Subject: Small tracked carrier for our site robots

Hello,

We fit out robots that carry instruments and tools around building sites, quarries and farmland. We need a heavy-duty tracked robot chassis: a low, battery-driven base with a track on each side, steered by driving the two sides differently. We would buy about 150 a year. It's a mid-range product. Cost matters, but a breakdown on site costs us more than a better part.

It carries 50 kg on a flat deck. Our payload frames bolt down with four M6 screws on a 350 x 100 mm pattern. Some overhang both sides, so nothing moving may touch them. Payloads also need 24 V and a serial link from the chassis.

Fully laden it should climb and park on a 20 degree slope, turn on the spot on dry concrete and reach at least 0.5 m/s. The supply is 24 V and the drives are rated 260 W together. We want 0.7 hours at that full rating. It works outdoors in rain and mud, from -10 to 45 °C. Standing laden, it needs 40 mm of clearance under the whole body between the tracks.

It must fit a transport bay 670 mm long, 460 mm wide and 185 mm high, and weigh no more than 17 kg with its battery, so that one person can lift it.

An emergency stop must be within reach from outside and must work without software. The chassis must hold itself on a slope with the power off. Our crews must be able to change a track in the field with hand tools, and charge the battery without opening the body.

You are a small sheet-metal and machine shop, so please don't plan on moulds or press dies. Final assembly is two people at a bench.

Regards

## Design

Coordinates: x runs from front to rear, and z runs down from the deck to the belly. All sizes are in mm.

**1. What the ground asks of the drives**

I take 16 kg for the chassis, so 66 kg or 647 N laden.
- Slope: 647 × sin 20° = 221 N along the ground.
- Turn on the spot, friction 0.7: each track pushes 0.7 × 647 × L / (4 × B), where L is the ground run and B the track spacing.
- Shock: three times the static share, about 200 N on one of ten road wheels.

**2. A short ground run between raised ends**

Five road wheels a side give a 332 ground run, with the tracks 340 apart. A turn then takes 111 N per track. If the whole 503 between the end wheels lay on the ground, it would take 168 N, more than the 157 N that each drive gives at its rating. So idler and sprocket sit high, at z = 51, and the road wheels at z = 129. The raised front also climbs steps.

The bought track is 76 wide, with 70 pitches of 18.5. Thirteen teeth put its pitch line at 13 × 18.5 / 2π = 38.3, which gives a 72 sprocket. The deck stands 6 above the cleats, so an overhanging load clears them.

**3. Gearing between two limits**

Each side gets a 130 W, 3,000 rpm motor with 19:1 reduction: 6 N m rated, 12 N m peak, 158 rpm.
- Pull: 2 × 6 / 0.03825 = 314 N, against 221 N for the slope plus rolling drag.
- Speed: 0.63 m/s.
- At 25:1 the speed falls to 0.48 m/s. At 12:1 the pull falls to about 198 N. Both miss.

Motor, brake, encoder and planetary stages are 187 long. Two in line across the hull need 374, and it is 220 wide inside. Right-angle heads with hollow shafts let the motors lie forward along the walls. The 0.5 N m spring brake holds 0.5 × 19 = 9.5 N m at the sprocket, and gear friction adds to it. Parking needs 221 × 0.0383 / 2 = 4.2 N m.

**4. Sprocket bearings outside the hull**

A turned 6061 mount on the wall holds two 6001 bearings, 26 between centres, and a shaft seal. The sprocket's middle is 18 beyond the outer bearing. At peak torque, with about 110 N of track tension, the sideways load is 314 + 2 × 110 = 534 N. The outer bearing takes 534 × 44 / 26 = 904 N, under its static rating of about 2.4 kN. Bending in the 12 mm C45 shaft is 534 × 18 / 170 = 57 MPa. An O-ring outside the four mount screws, and bonded seals under their heads, keep water out of the wall's holes.

**5. Road wheels held from both sides**

Arms pivoted straight on the hull wall would put each wheel 57 outboard: 200 N × 57 mm = 11.4 N m of twist on every pivot. Instead, two 3 mm plates stand inside each track loop, 18 apart, and hold each pivot at both ends. They are 24 over both and the wheel discs are 26 apart, so 1 remains each side.

Eleven 45 mm standoffs carry each frame. Half the load, 324 N at 57, makes 18 N m. Two main rows of four, 25.5 apart, take it as push and pull, about 180 N per standoff. The front spring's standoff lies below the belly, so each wall has a tab for it.

**6. Springs within a short travel**

Rigid wheels would let one stone carry most of a side. Each wheel hangs on a bell crank of two 3 mm steel cheeks and a 5 mm core, pulled by a tension spring.
- Rear arms: the spring is stretched 7 at 6.8 N/mm, so 48 N × 42 mm = 2.0 N m. The laden wheel asks 65 N × 22 mm = 1.4 N m, so it rides slightly towards droop.
- Front arm: 15.5 N/mm, because it also carries track tension, and the track's pull in reverse.
- Travel is 10.8 at the rear wheels and 6.9 at the front. More would drive the discs into the standoffs, which they clear by about 3 at full bump.

**7. Track tension that can't slip**

The idler axle slides 20 in slots. Clamping alone relies on friction, so an M6 jack screw backs it up. Its nut is tenoned into both plates. Nothing stands outside the track, so it comes off sideways with the idler slackened.

**8. A closed hull with the deck as its lid**

A folded 2 mm belly and 3 mm walls in 5052 are welded together. The 4 mm lid is screwed down onto twelve standoffs and squeezes a foam gasket. Each payload nut carries 123 N, 47 from the lid screws. A strip about 94 wide bears it, 85 without the nut's hole: 123 × 47 / (85 × 4² / 6) = 26 MPa, or 77 at a threefold shock. 5052-H32 yields at about 190. The payload nuts are closed at the end, so no rain enters. The front handle's 6 × 20 bar sees 470 × 90 / (4 × 120) = 88 MPa at three times the chassis weight.

**9. Power and stopping**

A 24 V 15 Ah pack and the controller sit on a tray ahead of the motors. The pack's 21700 cells make it 65 high, which leaves 1.7 below the payload nuts. An aluminium saddle on each wall takes its motor's heat through 0.3 of heat-conducting paste. The stop button cuts the motor relay's coil, the gate supply and both brakes by wire. A 10 ohm resistor on the belly takes braking energy that a full pack refuses. Motor leads cross from the motors' front ends to the board; the rear panel's leads pass through a clip on the belly. No drive cable crosses a moving joint. The front face carries a charge socket and an M12 port with 24 V and serial.

**Making, at 150 a year**

- Hull sheets, tray, strap: laser-cut and folded 5052. The hull is powder-coated after welding.
- Side plates and sprocket discs: laser-cut 6061.
- Arm plates: laser-cut S235 with reamed bores, blackened.
- Wheels: turned acetal. Sprockets: turned acetal, with milled teeth.
- Sleeves and spacers: turned 303 stainless. Standoffs: turned 6061 with milled flats.
- Handle, mounts and motor saddles: machined 6061. Hubs and drive shafts: turned steel. Pivot bushes: turned acetal.
- Switch panel: printed PA12, since a mould is ruled out.
- Springs: coiled spring steel, zinc-plated.
- Bought: tracks, gear motors, bearings, seals, battery, switches, sockets, fasteners.

**Assembly**

1. Press in nuts and studs, weld and coat the hull, fit the handle.
2. Press bearings into the discs; build the arms.
3. Lay each outer plate on its bolts as pins, drop on sleeves, jack and arms, and close with the inner plate. Add the wheels.
4. Screw standoffs to the wall studs; bolt the frames on from outside.
5. Glue the saddles to the walls with heat-conducting epoxy and spread paste in them. Lower the gear motors in; fit mounts, hubs and sprockets.
6. Work the tracks on, jack out the idlers, clamp.
7. Fit panel, sockets, resistor, tray and battery. Test, then close the lid.

For service, the lid opens the whole hull. A ball-ended hex key from the rear reaches the jack.

**Check against the brief**

- Payload 50 kg, M6 on 350 × 100: met for the deck; the wheel axles are to be tested (below).
- Overhanging loads clear the tracks: met, by 6.
- Size, 670 x 460 x 185: met. 603 long with the idler fully out, 416 wide, 167 high with the arms at full droop.
- Mass 17 kg: about 16 kg estimated, to be weighed.
- Clearance 40: met. 45 at the wall tabs, 60 under the belly.
- Slope, parking and turning: met by calculation, to be tested. Turning while on the slope needs peak torque.
- Speed, at least 0.5 m/s: met, 0.63 m/s.
- 24 V and 260 W: met.
- 0.7 hours at full rating: met by calculation, except in warm weather (next line). The drives with both brakes lifted take 14.2 A, the payload port 1 A, and the controller's own supply a little more: 15 Ah / 15.2 A = 0.99 h, or 0.79 h if cold or age takes a fifth, which a run at -10 °C has to confirm. A 10 Ah pack would be about 0.5 kg lighter, but would last only 0.66 h, and less when cold or aged.
- -10 to 45 °C: full power at 45 °C is missed. The drives and their brakes shed about 142 W into a closed hull, and the controller lowers its current limit when the inside air passes 55 °C. Aluminium saddles lead the motors' heat into the walls, but even so the hull's 0.4 m² of skin, at about 10 W/m²K, settles 142 / 4 = 36 K above the outside air. So full power won't last 0.7 hours, and a heat run at 45 °C has to show how long it does. On a long run the limit can set in from 55 - 36 = 19 °C outside. Keeping the inside at 55 °C on a 45 °C day takes 142 / (10 × 10) = 1.4 m² of skin, so the walls need outside fins or a fan-blown heat sink, which aren't in the model yet.
- Rain and mud, track change in the field: to be tested.
- Stop button within reach: met, on the rear face.
- Charging with the hull closed: met.
- Stop without software, payload supply: provided for in the circuit, to be tested on the first board.
- No moulds or press dies, two people at a bench: met. Our own pieces are cut, folded, turned, milled, printed or coiled, and the heaviest lift is the chassis itself, about 16 kg.
- Cost: not costed. The parts list has to be priced for 150 a year before release.

Weak spots:
- Wheel travel is short and there are no dampers. Empty, the rear arms rest on their droop stops, so it rides hard.
- At peak torque in reverse the idler may see 2 × (314 + 110) = 850 N. Its M5 bolt then carries 425 N × 7 mm = 3.0 N m, about 470 MPa at the thread root if the clamped stack gave no help. This needs a test first.
- With a whole 200 N shock on one disc, a road-wheel axle comes close to that: 200 × 13.5 = 2.7 N m. At the front wheels, where the track bends by 35°, its pull in reverse adds up to 424 × sin 17.5° = 127 N a disc: 327 × 13.5 = 4.4 N m, about 690 MPa. Stainless bolts yield at about 450 MPa, so all wheel axles are class 10.9 steel, which yields at 940, zinc-coated against rust.

**To do next**

All the open tests above hold up the release. First come the axles' test at peak torque in reverse, the stop circuit's test, the pack's run at -10 °C and the heat run. Full power at 45 °C will fall short of 0.7 hours, so I ask the buyer now what would do there.

design.py (build123d, millimetres) builds the pieces and their assembly, and ends with product, the parts list, where each made piece names the folder of its shop programs. Part 1 of 3:

FILE: design.py
"""Heavy-duty tracked robot chassis for 50 kg, lying on its deck.

x runs from the idlers (front) to the sprockets (rear) and z from the deck to the belly; the right track is at -y.
Round pieces are built along their own z, which points out of the robot's side; plates are built flat in their own XY.
"""
import math

from build123d import *


RIGHT, LEFT = SIDES = (-1, 1)
CLEAR = {3: 3.4, 4: 4.5, 5: 5.5}  # clearance holes, ISO 273
TAP_DRILL = {3: 2.5, 4: 3.3, 5: 4.2, 6: 5}
EDGE = 0.3  # lead-in on small turned pieces
LEAD_IN = 0.5

# Tracks: 76 x 18.5 x 70 pitches
TRACK_Y = 170
TRACK_W, BAND_T, PITCHES = 76, 3.5, 70
CORD, CORD_T, CORD_W = 2.25, 0.8, 72  # from the band's inner face to its cords, the pitch line; their ply
CLEAT = (9, 5.4, 75, 53, 5)  # foot and top along the track, foot and top across it, height
DRIVE_LUG, DRIVE_LUG_Y = (8, 4, 10, 7, 5), 32.5  # 2.5 clear of the wheels
GUIDE_LUG = (7, 3.5, 24, 16, 10)  # 1 of play each way between the discs
PIP_D, PIP_H, PINHOLE_D = 2.6, 0.5, 0.5  # the mould's vents
RECESS_L, RECESS_DEPTH = 9, 0.5  # between the guide lugs
WHEEL_SINK = 0.2  # the springs press the road wheels so far into the rubber
DECK_PROUD = 6  # a load wider than the deck clears the tracks by so much

# Sprockets, idlers and road wheels
END_WHEEL_D, ROAD_WHEEL_D = 72, 53
AXLE_Z = DECK_PROUD + PIP_H + CLEAT[4] + BAND_T + END_WHEEL_D / 2
IDLER_X, SPROCKET_X, ROAD_Z = -256, 247, 129
DISC_T, DISC_GAP, DISC_EDGE = 12, 26, 0.8
WHEEL_W = DISC_GAP + 2 * DISC_T
AXLE_D, AXLE_L = 5, 60
WHEEL_BEARING_D, WHEEL_BEARING_W, WHEEL_FLANGE_D, WHEEL_FLANGE_T = 19, 6, 22, 1.5  # F635ZZ
WHEEL_RING_D, WHEEL_SHIELD_D, SHIELD_SUNK = 9.2, 16.4, 0.5
SHIELD_BEAD_D, SHIELD_BEAD_W, SHIELD_BEAD_H = 14.4, 1.2, 0.3
WHEEL_SEAT_D, FLANGE_SEAT_D, FLANGE_SEAT_DEPTH = 18.92, 22.3, 1.55  # the outer rings are pressed in until they meet
AXLE_SPACER_D, IDLER_SPACER_D, AXLE_BORE = 8, 10, 5.2
IDLER_TRAVEL = (-6, 14)  # tightens, slackens
JACK_D, JACK_PITCH, JACK_L, JACK_KEY = 6, 1, 35, 3  # the set screw that pushes the idler out and backs it up
JACK_T, JACK_H, JACK_TENON, JACK_PLAY = 8, 16, 8, 0.2  # its nut, tenoned into both side plates
JACK_NOSE, JACK_STOP_T = 1, 3  # a thin nut locked on just behind its tip keeps it from backing out
JACK_TIP = IDLER_X + IDLER_SPACER_D / 2
JACK_X = JACK_TIP + JACK_NOSE + JACK_STOP_T + IDLER_TRAVEL[1] + JACK_T / 2

# Side frames
PLATE_T, PLATE_GAP = 3, 18
FRAME_W = PLATE_GAP + 2 * PLATE_T
PIVOTS = [(-184, 80.5), (-109, 82.5), (-22, 82.5), (65, 82.5), (148, 82.5)]
PIVOT_HOLE = 4.2  # a close hole, since play at the pivot adds to the wheel's travel
WHEEL_REACH = 22  # each wheel trails its pivot
TIE_BOLT = (-187, 39.5)
PEAK_R, PEAK_SLOPE, SCALLOP_R, EAR_R = 5, 40, 55, 5.5
PLATE_FRONT = [(-155, 93, 60), (-228, 77, 30), (-270, 60, 10), (-270, 40, 10), (-170, 40, 3), (-163, 57, 3)]  # x, z, corner radius
PLATE_REAR = [(210, 57, 2), (210, 66, 2), (205, 67, 2), (199, 79, 3), (214, 95.5, 5)]
FRONT_SCALLOP = (-82, 78, 34)
WINDOW_R = 1.5
WINDOWS = [
    [(-111, 67), (-49, 67), (-44, 79), (-49, 86), (-57, 86), (-75, 82), (-99, 83), (-111, 73)],
    [(-18, 67), (44, 67), (49, 79), (41, 86), (31, 85), (18, 77), (3, 73), (-18, 72)],
    [(97, 67), (126, 67), (131, 79), (126, 86), (118, 85), (94, 74)],
    [(147, 67), (162, 68), (181, 75), (179, 79), (161, 73), (147, 72)],
]
SPARE_HOLES = [(-129, 89), (-75, 62), (34, 62), (74, 74), (86, 66), (167, 64)]
SPARE_D = 4
SIGHT_HOLE, SIGHT_D = (-217, 52), 8
SLANT_SLOTS, SLANT_SLOT = [(-206, 50.5), (-197.5, 50.5), (-189, 50.5)], (12, 3.5, 62)  # length, width, angle
STANDOFF_D, STANDOFF_THREAD = 8, 14
STANDOFF_FLATS, STANDOFF_FLAT_L = 7, 6  # for a spanner, at the wall
SLEEVE_D, SLEEVE_BORE = 7.85, 4.1  # runs in the pivot bushes, whose 8 mm bore closes by 0.07 in the arm
POST_D, HOOK_SEAT_D, POST_GROOVE, TAIL_EDGE = 7, 6, 3.15, 0.2

# Arms: places from the pivot; droop and bump in degrees. At full bump each wheel stays 3 clear of the standoff behind it,
# and at full droop the second arm's back stays 2 clear of the front spring's hook
CHEEK_T, CORE_T = 3, 5
ARM_T = CORE_T + 2 * CHEEK_T
AXLE_SPACER_L = (DISC_GAP - ARM_T) / 2
SPRING = {"wire": 2, "coils": 18, "free": 57}  # 6.8 N/mm
FRONT_SPRING = {"wire": 2.3, "coils": 15, "free": 56.5}  # 15.5 N/mm: it also keeps the track taut, and bears its pull in reverse
ARM = {"stop": (-9.5, -12), "post": (57.5, 13.5), "screw": (-6, 11.5), "range": (-7, 17), "tail pin": 4, "spring": SPRING,
       "neck": [(13, 31, 30), (9, 12, 20), (13, -3, 10)], "back": [(-19.5, -5.5, 1.5), (-12, 3, 4), (-11.5, 8, 6), (-9, 15, 20), (0.5, 33, 45)],
       "tail": [(21, -22, 8), (23, -29.5, 2)], "heel": [(14, -38, 8)], "core": [(16, -11, 4), (9, -21, 4)]}
FRONT_ARM = {"stop": (-18, -3), "post": (61.5, 32.5), "screw": (-7.5, 15.5), "range": (-7, 10), "tail pin": 3, "spring": FRONT_SPRING,
             "neck": [(13, 33, 30), (9, 12, 20), (13, -3, 6)], "back": [(-21, 8, 2), (-13, 20, 10), (-3, 35, 45)],
             "tail": [(17, -10, 5)], "heel": [(8, -22.5, 15), (-10, -18, 8)], "core": [(16, -16, 4), (8, -22.5, 4), (-10, -18, 8)]}
ARMS = [FRONT_ARM, ARM, ARM, ARM, ARM]
WHEEL_BOSS_R, TAIL_R = 7.5, 5
STOP_FLANK, STOP_ROOM = 3, 1.5  # the notch reaches so far past the stop's middle, and clears its inner side
BUSH_SEAT_D, BUSH_D, BUSH_BORE, BUSH_L = 12, 12.06, 8, 5.3
BUSH_FLANGE_D, BUSH_FLANGE_T = 15, 3.3  # two flanges centre the arm between the plates, with 0.4 of play
SPRING_D, SPRING_SPAN, SPRING_ANGLE = 13, 56, 59  # the span runs from the tail pin to the post

# Hull
HULL_W, BELLY_T, BELLY_R, WALL_T, WALL_R = 226, 2, 2, 3, 4
WALL_Y = HULL_W / 2
FRONT_X, REAR_X, BELLY_Z = -265, 283, 104
BELLY_X = (-214, 255)
FRONT_Z, REAR_Z = 53, 82  # where the slopes meet the end faces
LID_Z, LID_T, LID_INSET, LID_R = 0, 4, 2, 6
GASKET_T, GASKET_GAP = 3, 2  # foam, squeezed by a third when the lid sits on its nuts, or the panel on its bosses
RIM_Z = LID_Z + LID_T + GASKET_GAP
END_RIM, SIDE_RIM, RIM_GAP, RELIEF = 20, 24, 0.5, 2
BELLY_LINE = [(REAR_X - END_RIM, RIM_Z), (REAR_X, RIM_Z), (REAR_X, REAR_Z), (BELLY_X[1], BELLY_Z),
              (BELLY_X[0], BELLY_Z), (FRONT_X, FRONT_Z), (FRONT_X, RIM_Z), (FRONT_X + END_RIM, RIM_Z)]
TAB_W, TAB_TOP_W, TAB_SHOULDER_Z, TAB_Z, TAB_R = 30, 13, 111, 119, 1.5  # carries the standoff that stands above the belly
WALL_LINE = [(WALL_Y - SIDE_RIM, RIM_Z), (WALL_Y, RIM_Z), (WALL_Y, TAB_Z)]
STANDOFF_L = TRACK_Y - FRAME_W / 2 - WALL_Y
CLINCH = {3: (4.2, 6.3, 1.5), 4: (5.4, 7.9, 2)}  # self-clinching nuts: shank, body, height
CLINCH_SHANK = 0.9
STUD_D, STUD_L = 4, 12  # self-clinching studs close their own holes in the walls, and take the standoffs from outside
LID_NUT_D = 7.1  # self-clinching standoffs M4: they reach through rim and gasket to the lid
BLIND_HOLE, BLIND_KNURL, BLIND_SHANK = 8.75, 8.84, 1.4  # blind self-clinching nut M6: its knurled ring bites into the hole
BLIND_BODY, BLIND_CAP, BLIND_THREAD = (11.1, 5), (7.8, 14.3), 7.8
SIDE_SCREW_Y, END_SCREW_INSET = 97, 12
SIDE_SCREW_X = [-225 + 105 * k for k in range(5)]
END_SCREWS = [(FRONT_X + END_SCREW_INSET, 0), (REAR_X - END_SCREW_INSET, 0)]
SIDE_SCREWS = [(x, s * SIDE_SCREW_Y) for s in SIDES for x in SIDE_SCREW_X]
LID_SCREWS = SIDE_SCREWS + END_SCREWS
PAYLOAD_X = 4  # the middle of the ground run
PAYLOAD_NUTS = [(PAYLOAD_X + a * 175, b * 50) for a in SIDES for b in SIDES]  # M6, 350 x 100
HANDLE_W, HANDLE_OUT, HANDLE_H, HANDLE_Z = 120, 28, 20, 38
HANDLE_LEG, HANDLE_BAR, HANDLE_CORNER, HANDLE_THREAD = 15, 6, (17, 14), 12
HANDLE_R = 6  # inside corners, for a 10 mm cutter
HANDLE_SCREW_Y = (HANDLE_W - HANDLE_LEG) / 2

# Drives: heights along the shaft are from the wall's outer face
TEETH, TOOTH_PHASE = 13, 9
SPROCKET_W, TOOTH_W = 70, 11
GAP_R, GAP_DEPTH, GAP_FLANK = 3.3, 6.7, 22
GROOVE_D = 50  # clears the guide lugs
RECESS_D, CLAMP_DISC_D, CLAMP_DISC_T, CLAMP_DISC_SUNK, KEY_HOLE_D = 49, 48.5, 3, 11, 4.8
HUB_PCD = 35
WEB_T, POCKET_D = 10, 43.5
DRIVE_SLEEVE_D, DRIVE_HOLE_D = 6.95, 7  # the hub screws clamp these sleeves, which carry the torque into the web
SPROCKET_AT = TRACK_Y - WALL_Y
CLAMP_DISC_AT = SPROCKET_AT + SPROCKET_W / 2 - CLAMP_DISC_SUNK - CLAMP_DISC_T
WEB_AT = CLAMP_DISC_AT - WEB_T
HUB_D, HUB_FLANGE_D, HUB_FLANGE_T, HUB_BOSS_L, HUB_PILOT_L, HUB_PILOT_D = 24, 43, 8, 12, 3, 23.95
SHAFT_D, COLLAR_D, SHAFT_IN, SHAFT_THREAD, END_GAP = 12, 15, 41, 14, 0.5
JOURNAL_D, SLIDE_D = 12.01, 11.97  # ground: k5 in the bearings, a sliding fit in gearhead and hub
KEY_W, KEY_L, KEY_DEPTH, KEYWAY_DEPTH = 4, 16, 2.5, 1.8  # DIN 6885
BEARING_D, BEARING_W, BEARING_RING_D = 28, 8, 17.1  # 6001
BEARINGS_AT = (9, 35)
SEAL_D, SEAL_W, SEAL_AT = 22, 7, 1.5  # DIN 3760
SEAL_LEAD = (1, 2.5)  # the cone that opens the seal's lip: radial, axial
CLIP_T, CLIP_GROOVE_D, CLIP_GROOVE_W, CLIP_B, CLIP_GAP = 1.2, 29.4, 1.3, 2.9, 5.4  # DIN 472
CLIP_AT = BEARINGS_AT[1] + BEARING_W + 0.1
SHAFT_SPACER_D, SHAFT_SPACER_BORE = 16, 12.1
SHAFT_SPACER_L = WEB_AT - HUB_FLANGE_T - HUB_BOSS_L - BEARINGS_AT[1] - BEARING_W
SHAFT_END = WEB_AT + HUB_PILOT_L - END_GAP
KEYS_AT = (-25, WEB_AT - 9)
MOUNT_FLANGE_D, MOUNT_FLANGE_T, MOUNT_D, MOUNT_L, MOUNT_BORE = 66, 6, 36, 47, 18
MOUNT_SPIGOT_D, MOUNT_SPIGOT_L, WALL_BORE = 35, 2.8, 35.4
O_RING_BORE, O_RING_CORD, O_GROOVE_W, O_GROOVE_DEPTH = 58, 1.5, 2, 1.15  # ISO 3601, round the screws too, squeezed by 23% against the wall
BONDED_D, BONDED_WEB, BONDED_BORE, BONDED_T, BONDED_LIP = 9, 6.8, 5.7, 1, 0.15  # bonded seal M5
GEARHEAD, GEARHEAD_PAD, GEARHEAD_PAD_T = 56, 50, 3
PILOT_D, PILOT_L, PILOT_SEAT_L, MOTOR_PCD, MOTOR_THREAD, HOLLOW_D = 30, 2, 2.5, 50, 12, 22  # the gearhead's face
MOTOR_STAGES = [(56, 42), (54, 100), (46, 25), (48, 20)]  # planetary stages, motor, spring brake and encoder: diameter, length
MOTOR_Y = WALL_Y - WALL_T - GEARHEAD_PAD_T - GEARHEAD / 2
MOTOR_TAIL_X = SPROCKET_X - GEARHEAD / 2 - sum(length for _, length in MOTOR_STAGES)
SADDLE, SADDLE_GAP = (90, 32, 8), 0.3  # leads the motor's heat into the wall; paste fills the gap
SADDLE_X = -GEARHEAD / 2 - MOTOR_STAGES[0][1] - MOTOR_STAGES[1][1] / 2  # the motor's middle, from the sprocket's axis

# Tray, battery and controller
ANGLE, ANGLE_T, CROSS_X = 15, 3, (-209, 14)
CROSS_L = HULL_W - 2 * WALL_T
CROSS_Z = BELLY_Z - BELLY_T - ANGLE
BATTERY, BATTERY_X, BATTERY_PLAY = (77, 160, 65), -136, 0.5  # stays 1.7 below the payload nuts
TRAY_T, TRAY_R, TRAY_LIP = 2, 2, 14
TRAY_W = BATTERY[1] + 2 * (BATTERY_PLAY + TRAY_T)  # its lips hold the battery's ends
TRAY_Z = CROSS_Z - TRAY_T  # the face that carries battery and board
TRAY_LINE = [(-TRAY_W / 2, CROSS_Z - TRAY_LIP), (-TRAY_W / 2, CROSS_Z), (TRAY_W / 2, CROSS_Z), (TRAY_W / 2, CROSS_Z - TRAY_LIP)][::-1]
CROSS_HOLE_X, CROSS_HOLE_Y = 8, 69
TRAY_SCREWS = [(x + CROSS_HOLE_X, s * CROSS_HOLE_Y) for x in CROSS_X for s in SIDES]
PAD_T, PAD_GAP, PAD_L = 4, 2.7, 64
STRAP_W, STRAP_FOOT, STRAP_SPAN = 30, 20, 78
STRAP_H = BATTERY[2] + PAD_GAP
STRAP_LINE = [(STRAP_SPAN / 2 + STRAP_FOOT, 0), (STRAP_SPAN / 2, 0), (STRAP_SPAN / 2, STRAP_H),
              (-STRAP_SPAN / 2, STRAP_H), (-STRAP_SPAN / 2, 0), (-STRAP_SPAN / 2 - STRAP_FOOT, 0)][::-1]
STRAP_SCREW_X = STRAP_SPAN / 2 + 13
BOARD_L, BOARD_W, BOARD_T, BOARD_R, BOARD_X = 100, 120, 1.6, 3, -24
BOARD_HOLES = [(a * 45, b * 55) for a in SIDES for b in (-1, 0, 1)]
BOARD_HOLE_D, PILLAR_L = 3.2, 10
BOARD_Z = CROSS_Z - PILLAR_L
PLUGS = {"battery": (-42, 38), "right motor": (42, 32), "left motor": (42, -32), "right encoder": (32, 6), "left encoder": (32, -6), "resistor": (6, 52),
         "switch": (-42, -12), "stop": (-42, -21), "receiver": (-41, -42), "accessory": (-30, -52)}  # the sockets' middles on the board

# Brake resistor, on a plate that leads its heat into the belly
RESISTOR_X, RESISTOR_Y, HEAT_PLATE = 92, -25, (56, 30, 6)
RESISTOR, RESISTOR_FOOT, RESISTOR_HOLE = (49, 14.2, 14.8), (9.4, 28, 2.6), 3.2  # aluminium case, 50 W
RESISTOR_SCREWS = [(s * 39.7 / 2, s * 21.4 / 2) for s in SIDES]
RESISTOR_TAGS, RESISTOR_TAG_D = 72, 2

# Switch panel, sunk into the rear face
PANEL_Z, PANEL_T, PANEL_WALL, PANEL_R = 42, 3, 2, 5
PANEL_DEPTH = 18  # the stop button stands 8 proud of the flange, and level with the tracks when it is pressed
PANEL_POCKET, PANEL_FLANGE, PANEL_FLANGE_T, PANEL_PLAY = (98, 52), (127, 63), 2.5, 0.5
PANEL_SCREWS, PANEL_BOSS_D = [(a * 56.5, b * 17) for a in SIDES for b in SIDES], 6.5
PANEL_X = REAR_X - PANEL_DEPTH + PANEL_T  # the face that carries the controls
FLAT_SEAL_T, FLAT_SEAL_GAP = 1, 0.8  # the rubber washer under each control and socket, free and squeezed
CONTROL_X = PANEL_X + FLAT_SEAL_GAP
SWITCH_AT, SWITCH_HOLE, SWITCH_BEZEL, SWITCH_SEAT_D, SWITCH_SEAT_T = (-32, 0), 23, 26, 27, 1.2  # its wings snap behind seat and seal
STOP_AT, STOP_HOLE, STOP_THREAD, STOP_COLLAR, STOP_NUT_AT, STOP_STROKE = (0, 0), 16.2, 16, 20, 2, 4
ANTENNA_AT, ANTENNA_HOLE, ANTENNA_THREAD, ANTENNA_TAIL, ANTENNA_D, ANTENNA_L = (37, 12), 6.5, 6.35, 9, 10, 18  # SMA, 1/4-36
VENT_AT, VENT_HOLE, VENT_THREAD, VENT_TAIL, VENT_FLATS = (35, -11), 12.3, 12, 10, 17
STOP_TAGS, SWITCH_TAGS = (34, 13), (25, 7)  # how far they reach behind their seat, and their spacing
RECEIVER = (20, 40, 11)
RECEIVER_AT = (REAR_X - BELLY_T - 1 - RECEIVER[0] / 2, 22, PANEL_Z + PANEL_POCKET[1] / 2)

# Sockets in the front face, each side of the handle
SOCKET_Y, SOCKET_Z = 85, 26
SOCKET_HOLE, SOCKET_THREAD, SOCKET_FLANGE, SOCKET_TAGS = 12.3, 12, 13.8, (18.5, 6)  # barrel socket 5.5 x 2.5, for the charger
CAP_H, CAP_TAB, TETHER_AT = 8, (12, 9, 1.5), 13
PORT_HOLE, PORT_THREAD, PORT_FLANGE, PORT_FACE, PORT_TAIL, PORT_CUPS = 16.2, 16, 20, 4, 15, 4  # IEC 61076-2-101, M12 A, for what the deck carries
PORT_MATE, PORT_CORE, PORT_DEPTH, PORT_PIN_CIRCLE = 12, 8.4, 9, 5.5

# Harness
BOARD_FACE = BOARD_Z - BOARD_T
XH_SOCKET_H, XH_W, XH_OFFSET, XH_END, XH_PITCH, XH_HOLE = 7, 5.75, 0.5, 2.45, 2.5, 1  # JST XH
XH_WALL, XH_NOSE, XH_GRIP = 0.8, 5, 2.7
SIGNAL_SOCKETS = {"right encoder": 6, "left encoder": 6, "switch": 2, "stop": 2, "receiver": 3, "accessory": 4}  # ways
XT60, XT30 = (15.5, 8.1, 14, 7.2, 4.5), (10.2, 5.2, 9, 5, 1.8)  # length, width, the plug's grip, pin spacing, hole in the board
XT_SOCKET_H, XT_WALL, XT_NOSE, PLUG_PLAY, PIN_L = 10, 0.7, 6, 0.03, 2.8
POWER_SOCKETS = {"battery": XT60, "right motor": XT30, "left motor": XT30, "resistor": XT30}
CHARGE_AT = (-200, RIGHT * (WALL_Y - WALL_T - XH_W / 2 + XH_OFFSET), 46)  # the socket for the pack's charge lead, on the right wall
GUIDE_X, GUIDE_Y, GUIDE_L, GUIDE_WALL, GUIDE_OPENING = 160, 14, 20, 1.5, (22, 5)

# Fasteners
CAP_HEAD = {3: (5.5, 2.5), 4: (7, 3), 5: (8.5, 4)}  # ISO 4762: head, key
BUTTON_HEAD = {3: (5.7, 1.65, 2), 5: (9.5, 2.75, 3)}  # ISO 7380: head, height, key
SUNK_HEAD = {4: (8.96, 2.5)}  # ISO 10642: head, key
CROSS_HEAD, CROSS_SINK, CROSS_RECESS = 5.5, 6.3, (3.2, 0.7, 1.8)  # ISO 7046 M3: head, countersink; the recess across, its width and depth
NUT = {3: (5.5, 2.4, 0), 4: (7, 3.2, 1.8), 5: (8, 4.7, 1.5), 6: (10, JACK_STOP_T, 0)}  # across flats, hexagon, nylon collar
ARM_SCREW_L, TAIL_SCREW_L, PIVOT_BOLT_L, FRAME_BOLT_L = 14, 18, 30, 35
UP, DOWN = (Align.CENTER, Align.CENTER, Align.MIN), (Align.CENTER, Align.CENTER, Align.MAX)


# ---------------------------------------------------------------- layout

def polar(r, angle, about=(0, 0)):
    return about[0] + r * math.cos(math.radians(angle)), about[1] + r * math.sin(math.radians(angle))


def plus(a, b):
    return a[0] + b[0], a[1] + b[1]


def tail_of(arm):
    return polar(-SPRING_SPAN, SPRING_ANGLE, arm["post"])


def screws_of(arm):
    x, z = arm["screw"]
    return [(x, z), (-x, -z)]


def spring_length(spring):
    """As fitted, to the middle of each hook's wire."""
    return SPRING_SPAN + HOOK_SEAT_D + spring["wire"]


def wheel_of(arm):
    return WHEEL_REACH, ROAD_Z - PIVOTS[ARMS.index(arm)][1]


IDLER, SPROCKET = (IDLER_X, AXLE_Z), (SPROCKET_X, AXLE_Z)
WHEELS = [plus(p, wheel_of(arm)) for p, arm in zip(PIVOTS, ARMS)]
STOPS = [plus(p, arm["stop"]) for p, arm in zip(PIVOTS, ARMS)]
POSTS = [plus(p, arm["post"]) for p, arm in zip(PIVOTS, ARMS)]
TAILS = [plus(p, tail_of(arm)) for p, arm in zip(PIVOTS, ARMS)]
STANDOFFS = POSTS + STOPS + [TIE_BOLT]
TAB_SCREW, *STUDS = STANDOFFS
MOTOR_SCREWS = [polar(MOTOR_PCD / 2, 45 + 90 * k) for k in range(4)]
HUB_SCREWS = [polar(HUB_PCD / 2, 120 * k) for k in range(3)]


def track_wraps():
    """Where the band lies on a wheel, counter-clockwise from the sprocket: centre, radius, first and last angle."""
    tread = ROAD_WHEEL_D / 2 - WHEEL_SINK
    wheels = [(SPROCKET, END_WHEEL_D / 2), (WHEELS[-1], tread), (WHEELS[0], tread), (IDLER, END_WHEEL_D / 2)]
    angles = [-90]
    for (a, ra), (b, rb) in zip(wheels, wheels[1:]):
        heading = math.degrees(math.atan2(b[1] - a[1], b[0] - a[0])) % 360
        angles.append(heading - math.degrees(math.acos((ra - rb) / math.dist(a, b))))
    return [(c, r, first, last) for (c, r), first, last in zip(wheels, angles, angles[1:] + [270])]


def track_line(offset):
    """The closed line that runs so far outside the band's inner face."""
    wraps = track_wraps()
    with BuildLine() as line:
        for (c, r, first, last), (c2, r2, first2, _) in zip(wraps, wraps[1:] + wraps[:1]):
            CenterArc(c, r + offset, first, last - first)
            Line(polar(r + offset, last, c), polar(r2 + offset, first2, c2))
    return line.edges()


def track_pitches(shift=0):
    """A place on the band's inner face for each pitch, or so much of a pitch further on, with its z pointing out of the loop."""
    edges = track_line(CORD)
    length = sum(edge.length for edge in edges)
    places = []
    for k in range(PITCHES):
        along = (math.radians(90 + TOOTH_PHASE) * (END_WHEEL_D / 2 + CORD) + (k + shift) * length / PITCHES) % length
        for edge in edges:
            if along <= edge.length:
                break
            along -= edge.length
        ahead = edge % (along / edge.length)
        outward = ahead.cross(Vector(0, 0, 1))
        places.append(Plane(edge @ (along / edge.length) - outward * CORD, ahead, outward).location)
    return places


def outline(corners):
    """A face through corners (x, y) or (x, y, radius)."""
    points = [Vector(c[0], c[1]) for c in corners]
    ends = []
    for k, corner in enumerate(corners):
        come, go = (points[k] - points[k - 1]).normalized(), (points[(k + 1) % len(points)] - points[k]).normalized()
        reach = sum(corner[2:]) * math.tan(math.radians(come.get_angle(go)) / 2)
        ends.append((points[k] - come * reach, points[k] + go * reach, come))
    with BuildSketch() as sketch:
        with BuildLine():
            for k, (start, end, come) in enumerate(ends):
                straight = (start - ends[k - 1][1]).dot(come)
                assert straight > -1e-6, f"no room for the radius at {corners[k]}"
                if straight > 1e-6:
                    Line(ends[k - 1][1], start)
                if (end - start).length > 1e-6:
                    TangentArc(start, end, tangent=come)
        make_face()
    face = sketch.face()
    return face if face.normal_at().Z > 0 else -face


def boss(centre, r, before, after):
    """Two corners that lead an outline clockwise round a circle, between two other corners."""
    def touch(corner, hand):
        toward = math.atan2(corner[1] - centre[1], corner[0] - centre[0])
        return math.degrees(toward + hand * math.acos(r / math.dist(corner[:2], centre)))
    first, last = touch(before, -1), touch(after, 1)
    quarter = (first - last) % 360 / 4
    return [(*polar(r / math.cos(math.radians(quarter)), angle, centre), r) for angle in (first - quarter, last + quarter)]


def beside(line, t):
    """The corners of a line that runs t to the left of the given one."""
    ways = [Vector(b[0] - a[0], b[1] - a[1]).normalized() for a, b in zip(line, line[1:])]
    lefts = [Vector(-w.Y, w.X) for w in ways]
    mitres = [lefts[0], *[(a + b) / (1 + a.dot(b)) for a, b in zip(lefts, lefts[1:])], lefts[-1]]
    return [(p[0] + t * m.X, p[1] + t * m.Y) for p, m in zip(line, mitres)]


def turns(line):
    """The angle of each bend of a line, positive to the left."""
    headings = [math.degrees(math.atan2(b[1] - a[1], b[0] - a[0])) for a, b in zip(line, line[1:])]
    return [(b - a + 180) % 360 - 180 for a, b in zip(headings, headings[1:])]


def folded(line, t, r):
    """The section of a folded sheet that lies to the left of the line, with the inner radius r."""
    radii = [0, *[r + t if turn > 0 else r for turn in turns(line)], 0]
    one = [(*p, radius) for p, radius in zip(line, radii)]
    other = [(*p, radius and 2 * r + t - radius) for p, radius in zip(beside(line, t), radii)]
    return outline(one + other[::-1])


def turned(section):
    """The section (radius, z) of a turned piece, laid in XZ."""
    return Plane.XZ * outline(section)


def tube_section(d, bore, length, edge=EDGE):
    r = d / 2
    return [(bore / 2, 0), (r - edge, 0), (r, edge), (r, length - edge), (r - edge, length), (bore / 2, length)]


def tapped_hole(d, depth):
    """A blind tapped hole from z = 0 downward: the thread, the drill's run-on and its point."""
    core = TAP_DRILL[d] / 2
    drilled = depth + d
    with BuildPart() as hole:
        revolve(turned([(0, 0), (d / 2, 0), (d / 2, -depth), (core, -depth), (core, -drilled), (0, -drilled - core / math.tan(math.radians(59)))]), Axis.Z)
    return hole.part


# ---------------------------------------------------------------- track

def tapered_block(sizes, root=1):
    """A cleat or lug on z = 0, with a root that sinks into the band."""
    foot, top, foot_across, top_across, height = sizes
    with BuildPart() as block:
        for plane, a, b, mode in ((Plane.XZ, foot, top, Mode.ADD), (Plane.YZ, foot_across, top_across, Mode.INTERSECT)):
            side = [(a / 2, -root), (a / 2, 0), (b / 2, height), (-b / 2, height), (-a / 2, 0), (-a / 2, -root)]
            extrude(plane * outline(side), amount=TRACK_W, both=True, mode=mode)
    return block.part


def make_cleat():
    with BuildPart() as cleat:
        add(tapered_block(CLEAT))
        with Locations((0, 0, CLEAT[4])):
            Cylinder(PIP_D / 2, PIP_H, align=UP)
    return cleat.part


def make_track_cord():
    with BuildPart() as ply:
        with BuildSketch():
            make_face(track_line(CORD + CORD_T / 2))
            make_face(track_line(CORD - CORD_T / 2), mode=Mode.SUBTRACT)
        extrude(amount=CORD_W / 2, both=True)
    return ply.part


def make_track():
    """An endless corded track, as it lies on the wheels."""
    pitches = track_pitches()
    cleat, drive_lug, guide_lug = make_cleat(), tapered_block(DRIVE_LUG), tapered_block(GUIDE_LUG)
    inward = Rot(180, 0, 0)
    with BuildPart() as track:
        with BuildSketch():
            make_face(track_line(BAND_T))
            make_face(track_line(0), mode=Mode.SUBTRACT)
        extrude(amount=TRACK_W / 2, both=True)
        with Locations(*track_pitches(0.5)):
            Box(RECESS_L, GUIDE_LUG[2], 2 * RECESS_DEPTH, mode=Mode.SUBTRACT)
        with Locations(*[p * Pos(0, 0, BAND_T) for p in pitches]):
            add(cleat)
        with Locations(*[p * Pos(0, s * DRIVE_LUG_Y) * inward for p in pitches for s in SIDES]):
            add(drive_lug)
        with Locations(*[p * inward for p in pitches]):
            add(guide_lug)
        add(make_track_cord(), mode=Mode.SUBTRACT)
        with Locations(track_pitches(0.5)[-PITCHES // 4]):  # one pinhole lets the air out of the ply as it cures
            Cylinder(PINHOLE_D / 2, 2 * CORD, mode=Mode.SUBTRACT)
    return track.part


# ---------------------------------------------------------------- side frames and arms

def make_side_plate():
    slope = math.radians(PEAK_SLOPE)
    peaks = [(x, z + PEAK_R / math.cos(slope), PEAK_R) for x, z in POSTS]
    valleys = [FRONT_SCALLOP] + [((a[0] + b[0]) / 2, a[1] - (b[0] - a[0]) / 2 * math.tan(slope), SCALLOP_R) for a, b in zip(peaks[1:], peaks[2:])]
    crest = [corner for pair in zip(peaks, valleys) for corner in pair] + peaks[-1:]
    with BuildPart() as plate:
        with BuildSketch():
            add(outline(PLATE_FRONT + PLATE_REAR + crest[::-1]))
            with Locations(*PIVOTS, TIE_BOLT):
                Circle(EAR_R)
            for window in WINDOWS:
                add(outline([(x, z, WINDOW_R) for x, z in window]), mode=Mode.SUBTRACT)
            with Locations(*PIVOTS):
                Circle(PIVOT_HOLE / 2, mode=Mode.SUBTRACT)
            with Locations(*STANDOFFS):
                Circle(CLEAR[4] / 2, mode=Mode.SUBTRACT)
            with Locations(*SPARE_HOLES):
                Circle(SPARE_D / 2, mode=Mode.SUBTRACT)
            with Locations(SIGHT_HOLE):
                Circle(SIGHT_D / 2, mode=Mode.SUBTRACT)
            with Locations(*SLANT_SLOTS):
                SlotOverall(*SLANT_SLOT, mode=Mode.SUBTRACT)
            with Locations((IDLER_X + sum(IDLER_TRAVEL) / 2, AXLE_Z)):  # sets the track's tension
                SlotOverall(IDLER_TRAVEL[1] - IDLER_TRAVEL[0] + AXLE_D, CLEAR[5], mode=Mode.SUBTRACT)
            with Locations((JACK_X - JACK_PLAY, AXLE_Z)):  # the jack nut's tenon bears on its rear edge
                Rectangle(JACK_T + 2 * JACK_PLAY, JACK_TENON + 2 * JACK_PLAY, mode=Mode.SUBTRACT)
        extrude(amount=PLATE_T / 2, both=True)
    return plate.part


def make_jack_nut():
    """x runs across the frame; the tenons end just short of the plates' outer faces"""
    with BuildPart() as nut:
        with BuildSketch():
            Rectangle(PLATE_GAP - JACK_PLAY, JACK_H)
            Rectangle(FRAME_W - 2 * JACK_PLAY, JACK_TENON)
            Circle(JACK_D / 2, mode=Mode.SUBTRACT)
        extrude(amount=JACK_T / 2, both=True)
    return nut.part


def stop_notch(arm):
    """The notch in the arm's back, clockwise: its flanks meet the stop sleeve at full bump and at full droop"""
    reach, angle = math.hypot(*arm["stop"]), math.degrees(math.atan2(arm["stop"][1], arm["stop"][0]))
    droop, bump = (angle + turn for turn in arm["range"])
    floor, mouth = reach - SLEEVE_D / 2 - STOP_ROOM, reach + STOP_FLANK
    flank = lambda r, at, hand: polar(SLEEVE_D / 2, at + hand * 90, polar(r, at))
    return [(*flank(mouth, bump, 1), 1), (*flank(floor, bump, 1), 2.5), (*polar(floor + 0.5, (droop + bump) / 2), 6),
            (*flank(floor, droop, -1), 2.5), (*flank(mouth, droop, -1), 1)]


def arm_outline(arm, with_tail):
    """A bell crank: up the back to the wheel, down the neck, round the tail and back to the stop."""
    head = boss(wheel_of(arm), WHEEL_BOSS_R, arm["back"][-1], arm["neck"][0])
    lower = arm["tail"] + boss(tail_of(arm), TAIL_R, arm["tail"][-1], arm["heel"][0]) + arm["heel"] if with_tail else arm["core"]
    with BuildSketch() as sketch:
        add(outline(arm["back"] + head + arm["neck"] + lower + stop_notch(arm)))
        Circle(BUSH_SEAT_D / 2, mode=Mode.SUBTRACT)
        with Locations(wheel_of(arm)):
            Circle(AXLE_BORE / 2, mode=Mode.SUBTRACT)
        with Locations(*screws_of(arm)):
            Circle(CLEAR[3] / 2, mode=Mode.SUBTRACT)
        if with_tail:
            with Locations(tail_of(arm)):
                Circle(CLEAR[arm["tail pin"]] / 2, mode=Mode.SUBTRACT)
    return sketch.sketch


def sunk_screws_of(arm):
    """The front arm's tail lies between the side plates, so its pin is countersunk too"""
    return screws_of(arm) + ([tail_of(arm)] if arm is FRONT_ARM else [])


def cheek(arm, side):
    with BuildPart() as plate:
        extrude(arm_outline(arm, True), amount=CHEEK_T / 2, both=True)
        with Locations(*[(x, z, CHEEK_T / 2) for x, z in sunk_screws_of(arm)]):
            CounterSinkHole(CLEAR[3] / 2, CROSS_SINK / 2, counter_sink_angle=90)
        if side == LEFT:
            mirror(about=Plane.XY, mode=Mode.REPLACE)
    return plate.part


def make_right_arm_cheek():
    return cheek(ARM, RIGHT)


def make_left_arm_cheek():
    return cheek(ARM, LEFT)


def make_right_front_cheek():
    return cheek(FRONT_ARM, RIGHT)


def make_left_front_cheek():
    return cheek(FRONT_ARM, LEFT)


def make_inner_front_cheek():
    """Without countersinks, so that the tail spacer has a flat seat"""
    with BuildPart() as plate:
        extrude(arm_outline(FRONT_ARM, True), amount=CHEEK_T / 2, both=True)
    return plate.part


def make_arm_core(arm=ARM):
    with BuildPart() as core:
        extrude(arm_outline(arm, False), amount=CORE_T / 2, both=True)
    return core.part


def make_front_arm_core():
    return make_arm_core(FRONT_ARM)


def sleeve(d, bore, length, edge=EDGE):
    with BuildPart() as part:
        revolve(turned(tube_section(d, bore, length, edge)), Axis.Z)
    return part.part


def make_pivot_bush():
    """z = 0 is the flange's face on the arm"""
    bore, shank, flange = BUSH_BORE / 2, BUSH_D / 2, BUSH_FLANGE_D / 2
    with BuildPart() as bush:
        revolve(turned([(bore, -BUSH_L), (shank - LEAD_IN, -BUSH_L), (shank, LEAD_IN - BUSH_L), (shank, 0), (flange, 0),
                        (flange, BUSH_FLANGE_T - EDGE), (flange - EDGE, BUSH_FLANGE_T), (bore, BUSH_FLANGE_T)]), Axis.Z)
    return bush.part


def make_frame_sleeve():
    return sleeve(SLEEVE_D, SLEEVE_BORE, PLATE_GAP)


def make_tail_sleeve():
    return sleeve(HOOK_SEAT_D, SLEEVE_BORE, CORE_T, TAIL_EDGE)


def make_axle_spacer():
    return sleeve(AXLE_SPACER_D, AXLE_BORE, AXLE_SPACER_L)


def make_idler_spacer():
    return sleeve(IDLER_SPACER_D, AXLE_BORE, PLATE_GAP)


def make_spring_post():
    with BuildPart() as post:
        revolve(turned(tube_section(POST_D, SLEEVE_BORE, PLATE_GAP)), Axis.Z)
        with BuildSketch(Plane.XY.offset(PLATE_GAP / 2)):  # keeps the hook in the middle
            Circle(POST_D)
            Circle(HOOK_SEAT_D / 2, mode=Mode.SUBTRACT)
        extrude(amount=POST_GROOVE / 2, both=True, mode=Mode.SUBTRACT)
    return post.part


def make_standoff():
    with BuildPart() as standoff:
        revolve(turned(tube_section(STANDOFF_D, 0, STANDOFF_L)), Axis.Z)
        with Locations(Pos(0, 0, STANDOFF_L), Rot(180, 0, 0)):
            add(tapped_hole(4, STANDOFF_THREAD), mode=Mode.SUBTRACT)
        with Locations(*[(s * (STANDOFF_FLATS + STANDOFF_D) / 2, 0, STANDOFF_L) for s in SIDES]):
            Box(STANDOFF_D, STANDOFF_D, STANDOFF_FLAT_L, align=DOWN, mode=Mode.SUBTRACT)
    return standoff.part


def make_spring(sizes=SPRING):
    wire, length = sizes["wire"], spring_length(sizes)
    r = (SPRING_D - wire) / 2
    neck = (sizes["free"] - (sizes["coils"] + 1) * wire) / 2  # each hook holds the coils clear of the arm's cheeks
    with BuildPart() as spring:
        with BuildSketch(Plane.XY.offset(neck)):
            Circle(SPRING_D / 2)
            Circle(SPRING_D / 2 - wire, mode=Mode.SUBTRACT)
        extrude(amount=length / 2 - neck)
        with BuildSketch(Plane.XY.offset(r)) as section:
            with Locations((-r, 0)):
                Circle(wire / 2 - 0.01)
        extrude(amount=r)
        revolve(section.sketch, Axis((0, 0, r), (0, -1, 0)), 180)
        split(bisect_by=Plane.XY)  # the fitted length runs to the middle of the hook's wire
        mirror(about=Plane.XY.offset(length / 2))
    return spring.part


def make_front_spring():
    return make_spring(FRONT_SPRING)


def wheel_disc(d):
    """One half of a twin wheel; the flanges of its two bearings lie flush."""
    seat, flange = WHEEL_SEAT_D / 2, FLANGE_SEAT_D / 2
    half = [(seat, FLANGE_SEAT_DEPTH + EDGE), (seat + EDGE, FLANGE_SEAT_DEPTH), (flange, FLANGE_SEAT_DEPTH), (flange, 0), (d / 2 - DISC_EDGE, 0), (d / 2, DISC_EDGE)]
    with BuildPart() as disc:
        revolve(turned(half + [(r, DISC_T - z) for r, z in half[::-1]]), Axis.Z)
    return disc.part


def make_road_wheel():
    return wheel_disc(ROAD_WHEEL_D)


def make_idler_wheel():
    return wheel_disc(END_WHEEL_D)


# ---------------------------------------------------------------- drives

def tooth_gap():
    """The gap for one drive lug, on the x axis: a round floor and straight flanks."""
    centre = (END_WHEEL_D / 2 - GAP_DEPTH + GAP_R, 0)
    root = polar(GAP_R, 90 + GAP_FLANK, centre)
    tip = polar(GAP_DEPTH, GAP_FLANK, root)
    with BuildSketch() as gap:
        with BuildLine():
            ThreePointArc(root, polar(GAP_R, 180, centre), (root[0], -root[1]))
            Polyline(root, tip, (tip[0], -tip[1]), (root[0], -root[1]))
        make_face()
    return gap.sketch


def make_sprocket():
    """Two toothed rims for the drive lugs and a groove for the guide lugs; z = 0 is the track's middle."""
    r, end, groove = END_WHEEL_D / 2, SPROCKET_W / 2, DISC_GAP / 2
    web_in, web_out = WEB_AT - SPROCKET_AT, CLAMP_DISC_AT - SPROCKET_AT
    rim = [(GROOVE_D / 2, groove), (r, groove), (r, end - LEAD_IN), (r - LEAD_IN, end)]
    inside = [(RECESS_D / 2 + LEAD_IN, end), (RECESS_D / 2, end - LEAD_IN), (RECESS_D / 2, web_out), (HUB_D / 2, web_out),
              (HUB_D / 2, web_in), (POCKET_D / 2, web_in), (POCKET_D / 2, LEAD_IN - end), (POCKET_D / 2 + LEAD_IN, -end)]
    with BuildPart() as sprocket:
        revolve(turned([(a, -z) for a, z in rim[::-1]] + rim + inside), Axis.Z)
        with BuildSketch(Plane.XY.offset(end - TOOTH_W), Plane.XY.offset(-end)):
            with PolarLocations(0, TEETH):
                add(tooth_gap())
        extrude(amount=TOOTH_W, mode=Mode.SUBTRACT)
        with BuildSketch(Plane.XY.offset(web_in)):
            with Locations(*HUB_SCREWS):
                Circle(DRIVE_HOLE_D / 2)
        extrude(amount=WEB_T, mode=Mode.SUBTRACT)
    return sprocket.part


def make_drive_sleeve():
    return sleeve(DRIVE_SLEEVE_D, CLEAR[4], WEB_T, TAIL_EDGE)


def make_sprocket_disc():
    with BuildPart() as disc:
        with BuildSketch():
            Circle(CLAMP_DISC_D / 2)
            Circle(KEY_HOLE_D / 2, mode=Mode.SUBTRACT)  # for the key of the shaft's end screw
            with PolarLocations(HUB_PCD / 2, 6):
                Circle(CLEAR[4] / 2, mode=Mode.SUBTRACT)
        extrude(amount=CLAMP_DISC_T)
    return disc.part


def make_hub():
    """z = 0 is the face that the sprocket's web bears on"""
    bore, back = SHAFT_D / 2, -HUB_FLANGE_T - HUB_BOSS_L
    pilot, flange, boss = HUB_PILOT_D / 2, HUB_FLANGE_D / 2, HUB_D / 2
    with BuildPart() as hub:
        revolve(turned([(bore, back + LEAD_IN), (bore + LEAD_IN, back), (boss - LEAD_IN, back), (boss, back + LEAD_IN), (boss, -HUB_FLANGE_T),
                        (flange - LEAD_IN, -HUB_FLANGE_T), (flange, LEAD_IN - HUB_FLANGE_T), (flange, -LEAD_IN), (flange - LEAD_IN, 0), (pilot, 0),
                        (pilot, HUB_PILOT_L - LEAD_IN), (pilot - LEAD_IN, HUB_PILOT_L), (bore, HUB_PILOT_L)]), Axis.Z)
        with BuildSketch(Plane.XY.offset(back)):
            Rectangle(bore + KEYWAY_DEPTH, KEY_W, align=(Align.MIN, Align.CENTER))
            with Locations(*HUB_SCREWS):
                Circle(4 / 2)
        extrude(amount=HUB_PILOT_L - back, mode=Mode.SUBTRACT)
    return hub.part


def make_drive_shaft():
    """The collar lies between the two bearings"""
    r = SLIDE_D / 2
    with BuildPart() as shaft:
        revolve(turned([(0, -SHAFT_IN), (r - SEAL_LEAD[0], -SHAFT_IN), (r, SEAL_LEAD[1] - SHAFT_IN), (r, SHAFT_END - LEAD_IN), (r - LEAD_IN, SHAFT_END), (0, SHAFT_END)]), Axis.Z)
        with Locations(*[(0, 0, at) for at in BEARINGS_AT]):
            Cylinder(JOURNAL_D / 2, BEARING_W, align=UP)
        with Locations((0, 0, BEARINGS_AT[1])):
            Cylinder(COLLAR_D / 2, BEARINGS_AT[1] - BEARINGS_AT[0] - BEARING_W, align=DOWN)
        with Locations((0, 0, SHAFT_END)):
            add(tapped_hole(5, SHAFT_THREAD), mode=Mode.SUBTRACT)
        with BuildSketch(Plane.YZ.offset(SHAFT_D / 2 - KEY_DEPTH)):
            with Locations(*[(0, z) for z in KEYS_AT]):
                SlotOverall(KEY_L, KEY_W, rotation=90)
        extrude(amount=KEY_DEPTH, mode=Mode.SUBTRACT)
    return shaft.part


def make_shaft_spacer():
    return sleeve(SHAFT_SPACER_D, SHAFT_SPACER_BORE, SHAFT_SPACER_L)


def make_motor_mount():
    """Carries seal and bearings outside the wall, and centres the gearhead through it"""
    spigot, flange, barrel, seat = MOUNT_SPIGOT_D / 2, MOUNT_FLANGE_D / 2, MOUNT_D / 2, BEARING_D / 2
    floor = PILOT_SEAT_L - MOUNT_SPIGOT_L
    outside = [(spigot - LEAD_IN, -MOUNT_SPIGOT_L), (spigot, LEAD_IN - MOUNT_SPIGOT_L), (spigot, 0), (flange - LEAD_IN, 0), (flange, LEAD_IN),
               (flange, MOUNT_FLANGE_T - LEAD_IN), (flange - LEAD_IN, MOUNT_FLANGE_T), (barrel, MOUNT_FLANGE_T), (barrel, MOUNT_L - LEAD_IN), (barrel - LEAD_IN, MOUNT_L)]
    inside = [(seat + LEAD_IN, MOUNT_L), (seat, MOUNT_L - LEAD_IN), (seat, CLIP_AT + CLIP_GROOVE_W), (CLIP_GROOVE_D / 2, CLIP_AT + CLIP_GROOVE_W),
              (CLIP_GROOVE_D / 2, CLIP_AT), (seat, CLIP_AT), (seat, BEARINGS_AT[0]), (SEAL_D / 2 + LEAD_IN, BEARINGS_AT[0]), (SEAL_D / 2, BEARINGS_AT[0] - LEAD_IN),
              (SEAL_D / 2, SEAL_AT), (MOUNT_BORE / 2, SEAL_AT), (MOUNT_BORE / 2, floor), (PILOT_D / 2, floor), (PILOT_D / 2, EDGE - MOUNT_SPIGOT_L), (PILOT_D / 2 + EDGE, -MOUNT_SPIGOT_L)]
    with BuildPart() as mount:
        revolve(turned(outside + inside), Axis.Z)
        with BuildSketch():
            Circle(O_RING_BORE / 2 + O_GROOVE_W)
            Circle(O_RING_BORE / 2, mode=Mode.SUBTRACT)
        extrude(amount=O_GROOVE_DEPTH, mode=Mode.SUBTRACT)
        with Locations(*MOTOR_SCREWS):
            Hole(CLEAR[5] / 2)
    return mount.part

# ---------------------------------------------------------------- hull

def make_belly():
    end_rim_w = HULL_W - 2 * (SIDE_RIM + RIM_GAP)
    relief_h = BELLY_R + 1.5 * BELLY_T
    with BuildPart() as belly:
        extrude(Plane.XZ * folded(BELLY_LINE[1:-1], BELLY_T, BELLY_R), amount=WALL_Y, both=True)
        with Locations((0, 0, RIM_Z)):  # bend reliefs beside the end rims
            Box(3 * REAR_X, end_rim_w + 2 * RELIEF, relief_h, align=UP, mode=Mode.SUBTRACT)
        for rim in (BELLY_LINE[:2] + [(REAR_X, RIM_Z + relief_h)], [(FRONT_X, RIM_Z + relief_h)] + BELLY_LINE[-2:]):
            extrude(Plane.XZ * folded(rim, BELLY_T, BELLY_R), amount=end_rim_w / 2, both=True)
        with Locations(*[(TAB_SCREW[0], s * WALL_Y, BELLY_Z) for s in SIDES]):  # for the walls' tabs
            Box(TAB_W + 2 * RIM_GAP, 2 * WALL_T, 3 * BELLY_T, mode=Mode.SUBTRACT)
        with BuildSketch(Plane.XY.offset(RIM_Z)):
            with Locations(*END_SCREWS):
                Circle(LID_NUT_D / 2)
        extrude(amount=BELLY_T, mode=Mode.SUBTRACT)
        with BuildSketch(Plane.YZ.offset(FRONT_X)):
            with Locations(*[(s * HANDLE_SCREW_Y, HANDLE_Z) for s in SIDES]):
                Circle(CLEAR[5] / 2)
            for side, d in ((RIGHT, SOCKET_HOLE), (LEFT, PORT_HOLE)):
                with Locations((side * SOCKET_Y, SOCKET_Z)):
                    Circle(d / 2)
        extrude(amount=BELLY_T, mode=Mode.SUBTRACT)
        with BuildSketch(Plane.YZ.offset(REAR_X)):
            with Locations((0, PANEL_Z)):
                RectangleRounded(*[size + 2 * PANEL_PLAY for size in PANEL_POCKET], PANEL_R + PANEL_PLAY)
                with Locations(*PANEL_SCREWS):
                    Circle(CLINCH[3][0] / 2)
        extrude(amount=-BELLY_T, mode=Mode.SUBTRACT)
    return belly.part


def make_left_wall():
    rear, rear_slope, rear_flat, front_flat, front_slope, front = beside(BELLY_LINE[1:-1], BELLY_T)
    half = [(TAB_W / 2, rear_flat[1], 0), (TAB_W / 2, TAB_SHOULDER_Z, TAB_R), (TAB_TOP_W / 2, TAB_Z, TAB_R)]
    tab = [(TAB_SCREW[0] + s * x, z, r) for s in (1, -1) for x, z, r in half[::s]]
    with BuildPart() as wall:
        extrude(Plane.YZ * folded(WALL_LINE, WALL_T, WALL_R), amount=2 * REAR_X, both=True)
        with BuildSketch(Plane.XZ):
            add(outline([(rear[0], 0), (*rear_slope, BELLY_R), (*rear_flat, BELLY_R), *tab, (*front_flat, BELLY_R), (*front_slope, BELLY_R), (front[0], 0)]))
            with Locations(TAB_SCREW):
                Circle(CLEAR[4] / 2, mode=Mode.SUBTRACT)
            with Locations(*STUDS):
                Circle(STUD_D / 2, mode=Mode.SUBTRACT)
            with Locations(SPROCKET):
                Circle(WALL_BORE / 2, mode=Mode.SUBTRACT)
                with Locations(*MOTOR_SCREWS):
                    Circle(CLEAR[5] / 2, mode=Mode.SUBTRACT)
        extrude(amount=HULL_W, both=True, mode=Mode.INTERSECT)
        with BuildSketch(Plane.XY.offset(RIM_Z)):
            with Locations(*[(x, SIDE_SCREW_Y) for x in SIDE_SCREW_X]):
                Circle(LID_NUT_D / 2)
        extrude(amount=WALL_T, mode=Mode.SUBTRACT)
    return wall.part


def make_right_wall():
    with BuildPart() as wall:
        add(mirror(make_left_wall(), about=Plane.XZ, mode=Mode.PRIVATE))
    return wall.part


def make_cross_member():
    """An angle along y that stands on the belly and carries the tray"""
    with BuildPart() as angle:
        extrude(Plane.XZ * outline([(0, 0), (ANGLE, 0), (ANGLE, ANGLE_T), (ANGLE_T, ANGLE_T), (ANGLE_T, ANGLE), (0, ANGLE)]), amount=CROSS_L / 2, both=True)
        with Locations(*[(CROSS_HOLE_X, s * CROSS_HOLE_Y) for s in SIDES]):
            Hole(CLINCH[4][0] / 2)
    return angle.part


def make_heat_plate():
    with BuildPart() as plate:
        Box(*HEAT_PLATE, align=UP)
        with Locations(*RESISTOR_SCREWS):
            Hole(3 / 2)
    return plate.part


def make_motor_saddle():
    """z = 0 is the face that is glued to the wall"""
    with BuildPart() as saddle:
        Box(*SADDLE, align=DOWN)
        with Locations((0, 0, -GEARHEAD_PAD_T - GEARHEAD / 2)):
            Cylinder(MOTOR_STAGES[1][0] / 2 + SADDLE_GAP, 2 * SADDLE[0], rotation=(0, 90, 0), mode=Mode.SUBTRACT)
    return saddle.part


def make_lid():
    """The payload deck; z = 0 is its outer face"""
    with BuildPart() as lid:
        with BuildSketch():
            with Locations(((FRONT_X + REAR_X) / 2, 0)):
                RectangleRounded(REAR_X - FRONT_X - 2 * LID_INSET, HULL_W - 2 * LID_INSET, LID_R)
            with Locations(*PAYLOAD_NUTS):
                Circle(BLIND_HOLE / 2, mode=Mode.SUBTRACT)
        extrude(amount=LID_T)
        with Locations(*[Location((x, y, 0), (180, 0, 0)) for x, y in LID_SCREWS]):
            CounterSinkHole(CLEAR[4] / 2, SUNK_HEAD[4][0] / 2, counter_sink_angle=90)
    return lid.part


def make_lid_gasket():
    length = REAR_X - FRONT_X
    with BuildPart() as gasket:
        with BuildSketch():
            with Locations(((FRONT_X + REAR_X) / 2, 0)):
                RectangleRounded(length - 2 * (BELLY_R + BELLY_T), HULL_W - 2 * (WALL_R + WALL_T), LID_R)
                RectangleRounded(length - 2 * END_RIM, HULL_W - 2 * SIDE_RIM, LID_R, mode=Mode.SUBTRACT)
            with Locations(*LID_SCREWS):
                Circle(LID_NUT_D / 2 + RIM_GAP, mode=Mode.SUBTRACT)
        extrude(amount=GASKET_T)
    return gasket.part


def handle_corners():
    """Round the handle from one foot to the other, outside and then inside."""
    w, inner = HANDLE_W / 2, HANDLE_W / 2 - HANDLE_LEG
    outside = [(0, w), (HANDLE_CORNER[0] - HANDLE_OUT, w, 2), (-HANDLE_OUT, w - HANDLE_CORNER[1], 2)]
    inside = [(0, -inner), (HANDLE_BAR - HANDLE_OUT, -inner, HANDLE_R)]
    across = lambda half: half + [(c[0], -c[1], *c[2:]) for c in half[::-1]]
    return across(outside) + across(inside)


def make_handle():
    with BuildPart() as handle:
        extrude(outline(handle_corners()), amount=HANDLE_H / 2, both=True)
        chamfer(handle.faces().filter_by(Axis.Z).edges(), EDGE)
        with Locations(*[Location((0, s * HANDLE_SCREW_Y, 0), (0, 90, 0)) for s in SIDES]):
            add(tapped_hole(5, HANDLE_THREAD), mode=Mode.SUBTRACT)
    return handle.part


def make_tray():
    with BuildPart() as tray:
        extrude(Plane.YZ.offset(CROSS_X[0]) * folded(TRAY_LINE, TRAY_T, TRAY_R), amount=CROSS_X[1] + ANGLE - CROSS_X[0], dir=(1, 0, 0))
        with BuildSketch(Plane.XY.offset(TRAY_Z)):
            with Locations(*TRAY_SCREWS):
                Circle(CLEAR[4] / 2)
            with Locations(*[(BATTERY_X + s * STRAP_SCREW_X, 0) for s in SIDES]):
                Circle(CLINCH[4][0] / 2)
            with Locations(*[(BOARD_X + x, -y) for x, y in BOARD_HOLES]):
                Circle(CLINCH[3][0] / 2)
        extrude(amount=TRAY_T, mode=Mode.SUBTRACT)
    return tray.part


def make_battery_strap():
    with BuildPart() as strap:
        extrude(Plane.XZ * folded(STRAP_LINE, TRAY_T, TRAY_R), amount=STRAP_W / 2, both=True)
        with Locations(*[(s * STRAP_SCREW_X, 0) for s in SIDES]):
            Hole(CLEAR[4] / 2)
    return strap.part


def make_battery_pad():
    with BuildPart() as pad:
        with BuildSketch():
            RectangleRounded(PAD_L, STRAP_W, 3)
        extrude(amount=PAD_T)
    return pad.part


def make_switch_panel():
    """A plastic dish that shields main switch, antenna and vent; z = 0 is the hull's rear face"""
    with BuildPart() as panel:
        with BuildSketch(Plane.XY.offset(GASKET_GAP)):
            RectangleRounded(*PANEL_FLANGE, PANEL_R)
        extrude(amount=PANEL_FLANGE_T)
        with Locations(*PANEL_SCREWS):
            Cylinder(PANEL_BOSS_D / 2, GASKET_GAP, align=UP)
            Hole(CLEAR[3] / 2)
        with BuildSketch(Plane.XY.offset(-PANEL_DEPTH)):
            RectangleRounded(*PANEL_POCKET, PANEL_R)
        extrude(amount=PANEL_DEPTH + GASKET_GAP)
        with BuildSketch(Plane.XY.offset(PANEL_T - PANEL_DEPTH)):
            RectangleRounded(*[size - 2 * PANEL_WALL for size in PANEL_POCKET], PANEL_R - PANEL_WALL)
        extrude(amount=2 * PANEL_DEPTH, mode=Mode.SUBTRACT)
        with Locations((*SWITCH_AT, -PANEL_DEPTH)):
            Cylinder(SWITCH_SEAT_D / 2, PANEL_T - SWITCH_SEAT_T, align=UP, mode=Mode.SUBTRACT)
        for place, d in ((STOP_AT, STOP_HOLE), (SWITCH_AT, SWITCH_HOLE), (VENT_AT, VENT_HOLE), (ANTENNA_AT, ANTENNA_HOLE)):
            with Locations(place):
                Hole(d / 2)
    return panel.part


def make_panel_gasket():
    with BuildPart() as gasket:
        with BuildSketch():
            RectangleRounded(*PANEL_FLANGE, PANEL_R)
            RectangleRounded(*PANEL_POCKET, PANEL_R, mode=Mode.SUBTRACT)
            with Locations(*PANEL_SCREWS):
                Circle(PANEL_BOSS_D / 2, mode=Mode.SUBTRACT)
        extrude(amount=GASKET_T)
    return gasket.part


def make_controller_board():
    with BuildPart() as board:
        with BuildSketch():
            RectangleRounded(BOARD_L, BOARD_W, BOARD_R)
            with Locations(*BOARD_HOLES):
                Circle(BOARD_HOLE_D / 2, mode=Mode.SUBTRACT)
            for name, (*_, spacing, hole) in POWER_SOCKETS.items():
                with Locations(PLUGS[name]):
                    with GridLocations(0, spacing, 1, 2):
                        Circle(hole / 2, mode=Mode.SUBTRACT)
            for name, ways in SIGNAL_SOCKETS.items():
                with Locations(PLUGS[name]):
                    with GridLocations(XH_PITCH, 0, ways, 1):
                        Circle(XH_HOLE / 2, mode=Mode.SUBTRACT)
        extrude(amount=BOARD_T)
    return board.part


# ---------------------------------------------------------------- bought units

def make_gear_motor():
    """Right-angle gearhead, planetary stages, motor, brake and encoder; z = 0 is the face that bears on the wall."""
    middle = -GEARHEAD_PAD_T - GEARHEAD / 2
    with BuildPart() as motor:
        with Locations((0, 0, middle)):
            Box(GEARHEAD, GEARHEAD, GEARHEAD)
        chamfer(motor.edges().filter_by(Axis.X), 3)
        Box(GEARHEAD_PAD, GEARHEAD_PAD, GEARHEAD_PAD_T, align=DOWN)
        Cylinder(PILOT_D / 2 - 0.02, PILOT_L, align=UP)
        x = -GEARHEAD / 2
        for d, length in MOTOR_STAGES:
            with BuildSketch(Plane.YZ.offset(x)):
                with Locations((0, middle)):
                    Circle(d / 2 - 0.2)
            extrude(amount=-length)
            x -= length
        chamfer(motor.faces().sort_by(Axis.X)[0].edges(), 2)
        with Locations((0, 0, PILOT_L)):
            Hole(HOLLOW_D / 2 + 0.05, PILOT_L + SHAFT_IN + 4)
        with Locations(*MOTOR_SCREWS):
            Hole(5 / 2, MOTOR_THREAD)
    return motor.part


def make_gear_motor_output():
    with BuildPart() as output:
        with BuildSketch():
            Circle(HOLLOW_D / 2)
            Circle(SHAFT_D / 2, mode=Mode.SUBTRACT)
            Rectangle(SHAFT_D / 2 + KEYWAY_DEPTH, KEY_W, align=(Align.MIN, Align.CENTER), mode=Mode.SUBTRACT)
        extrude(amount=-SHAFT_IN - 3.9)
    return output.part
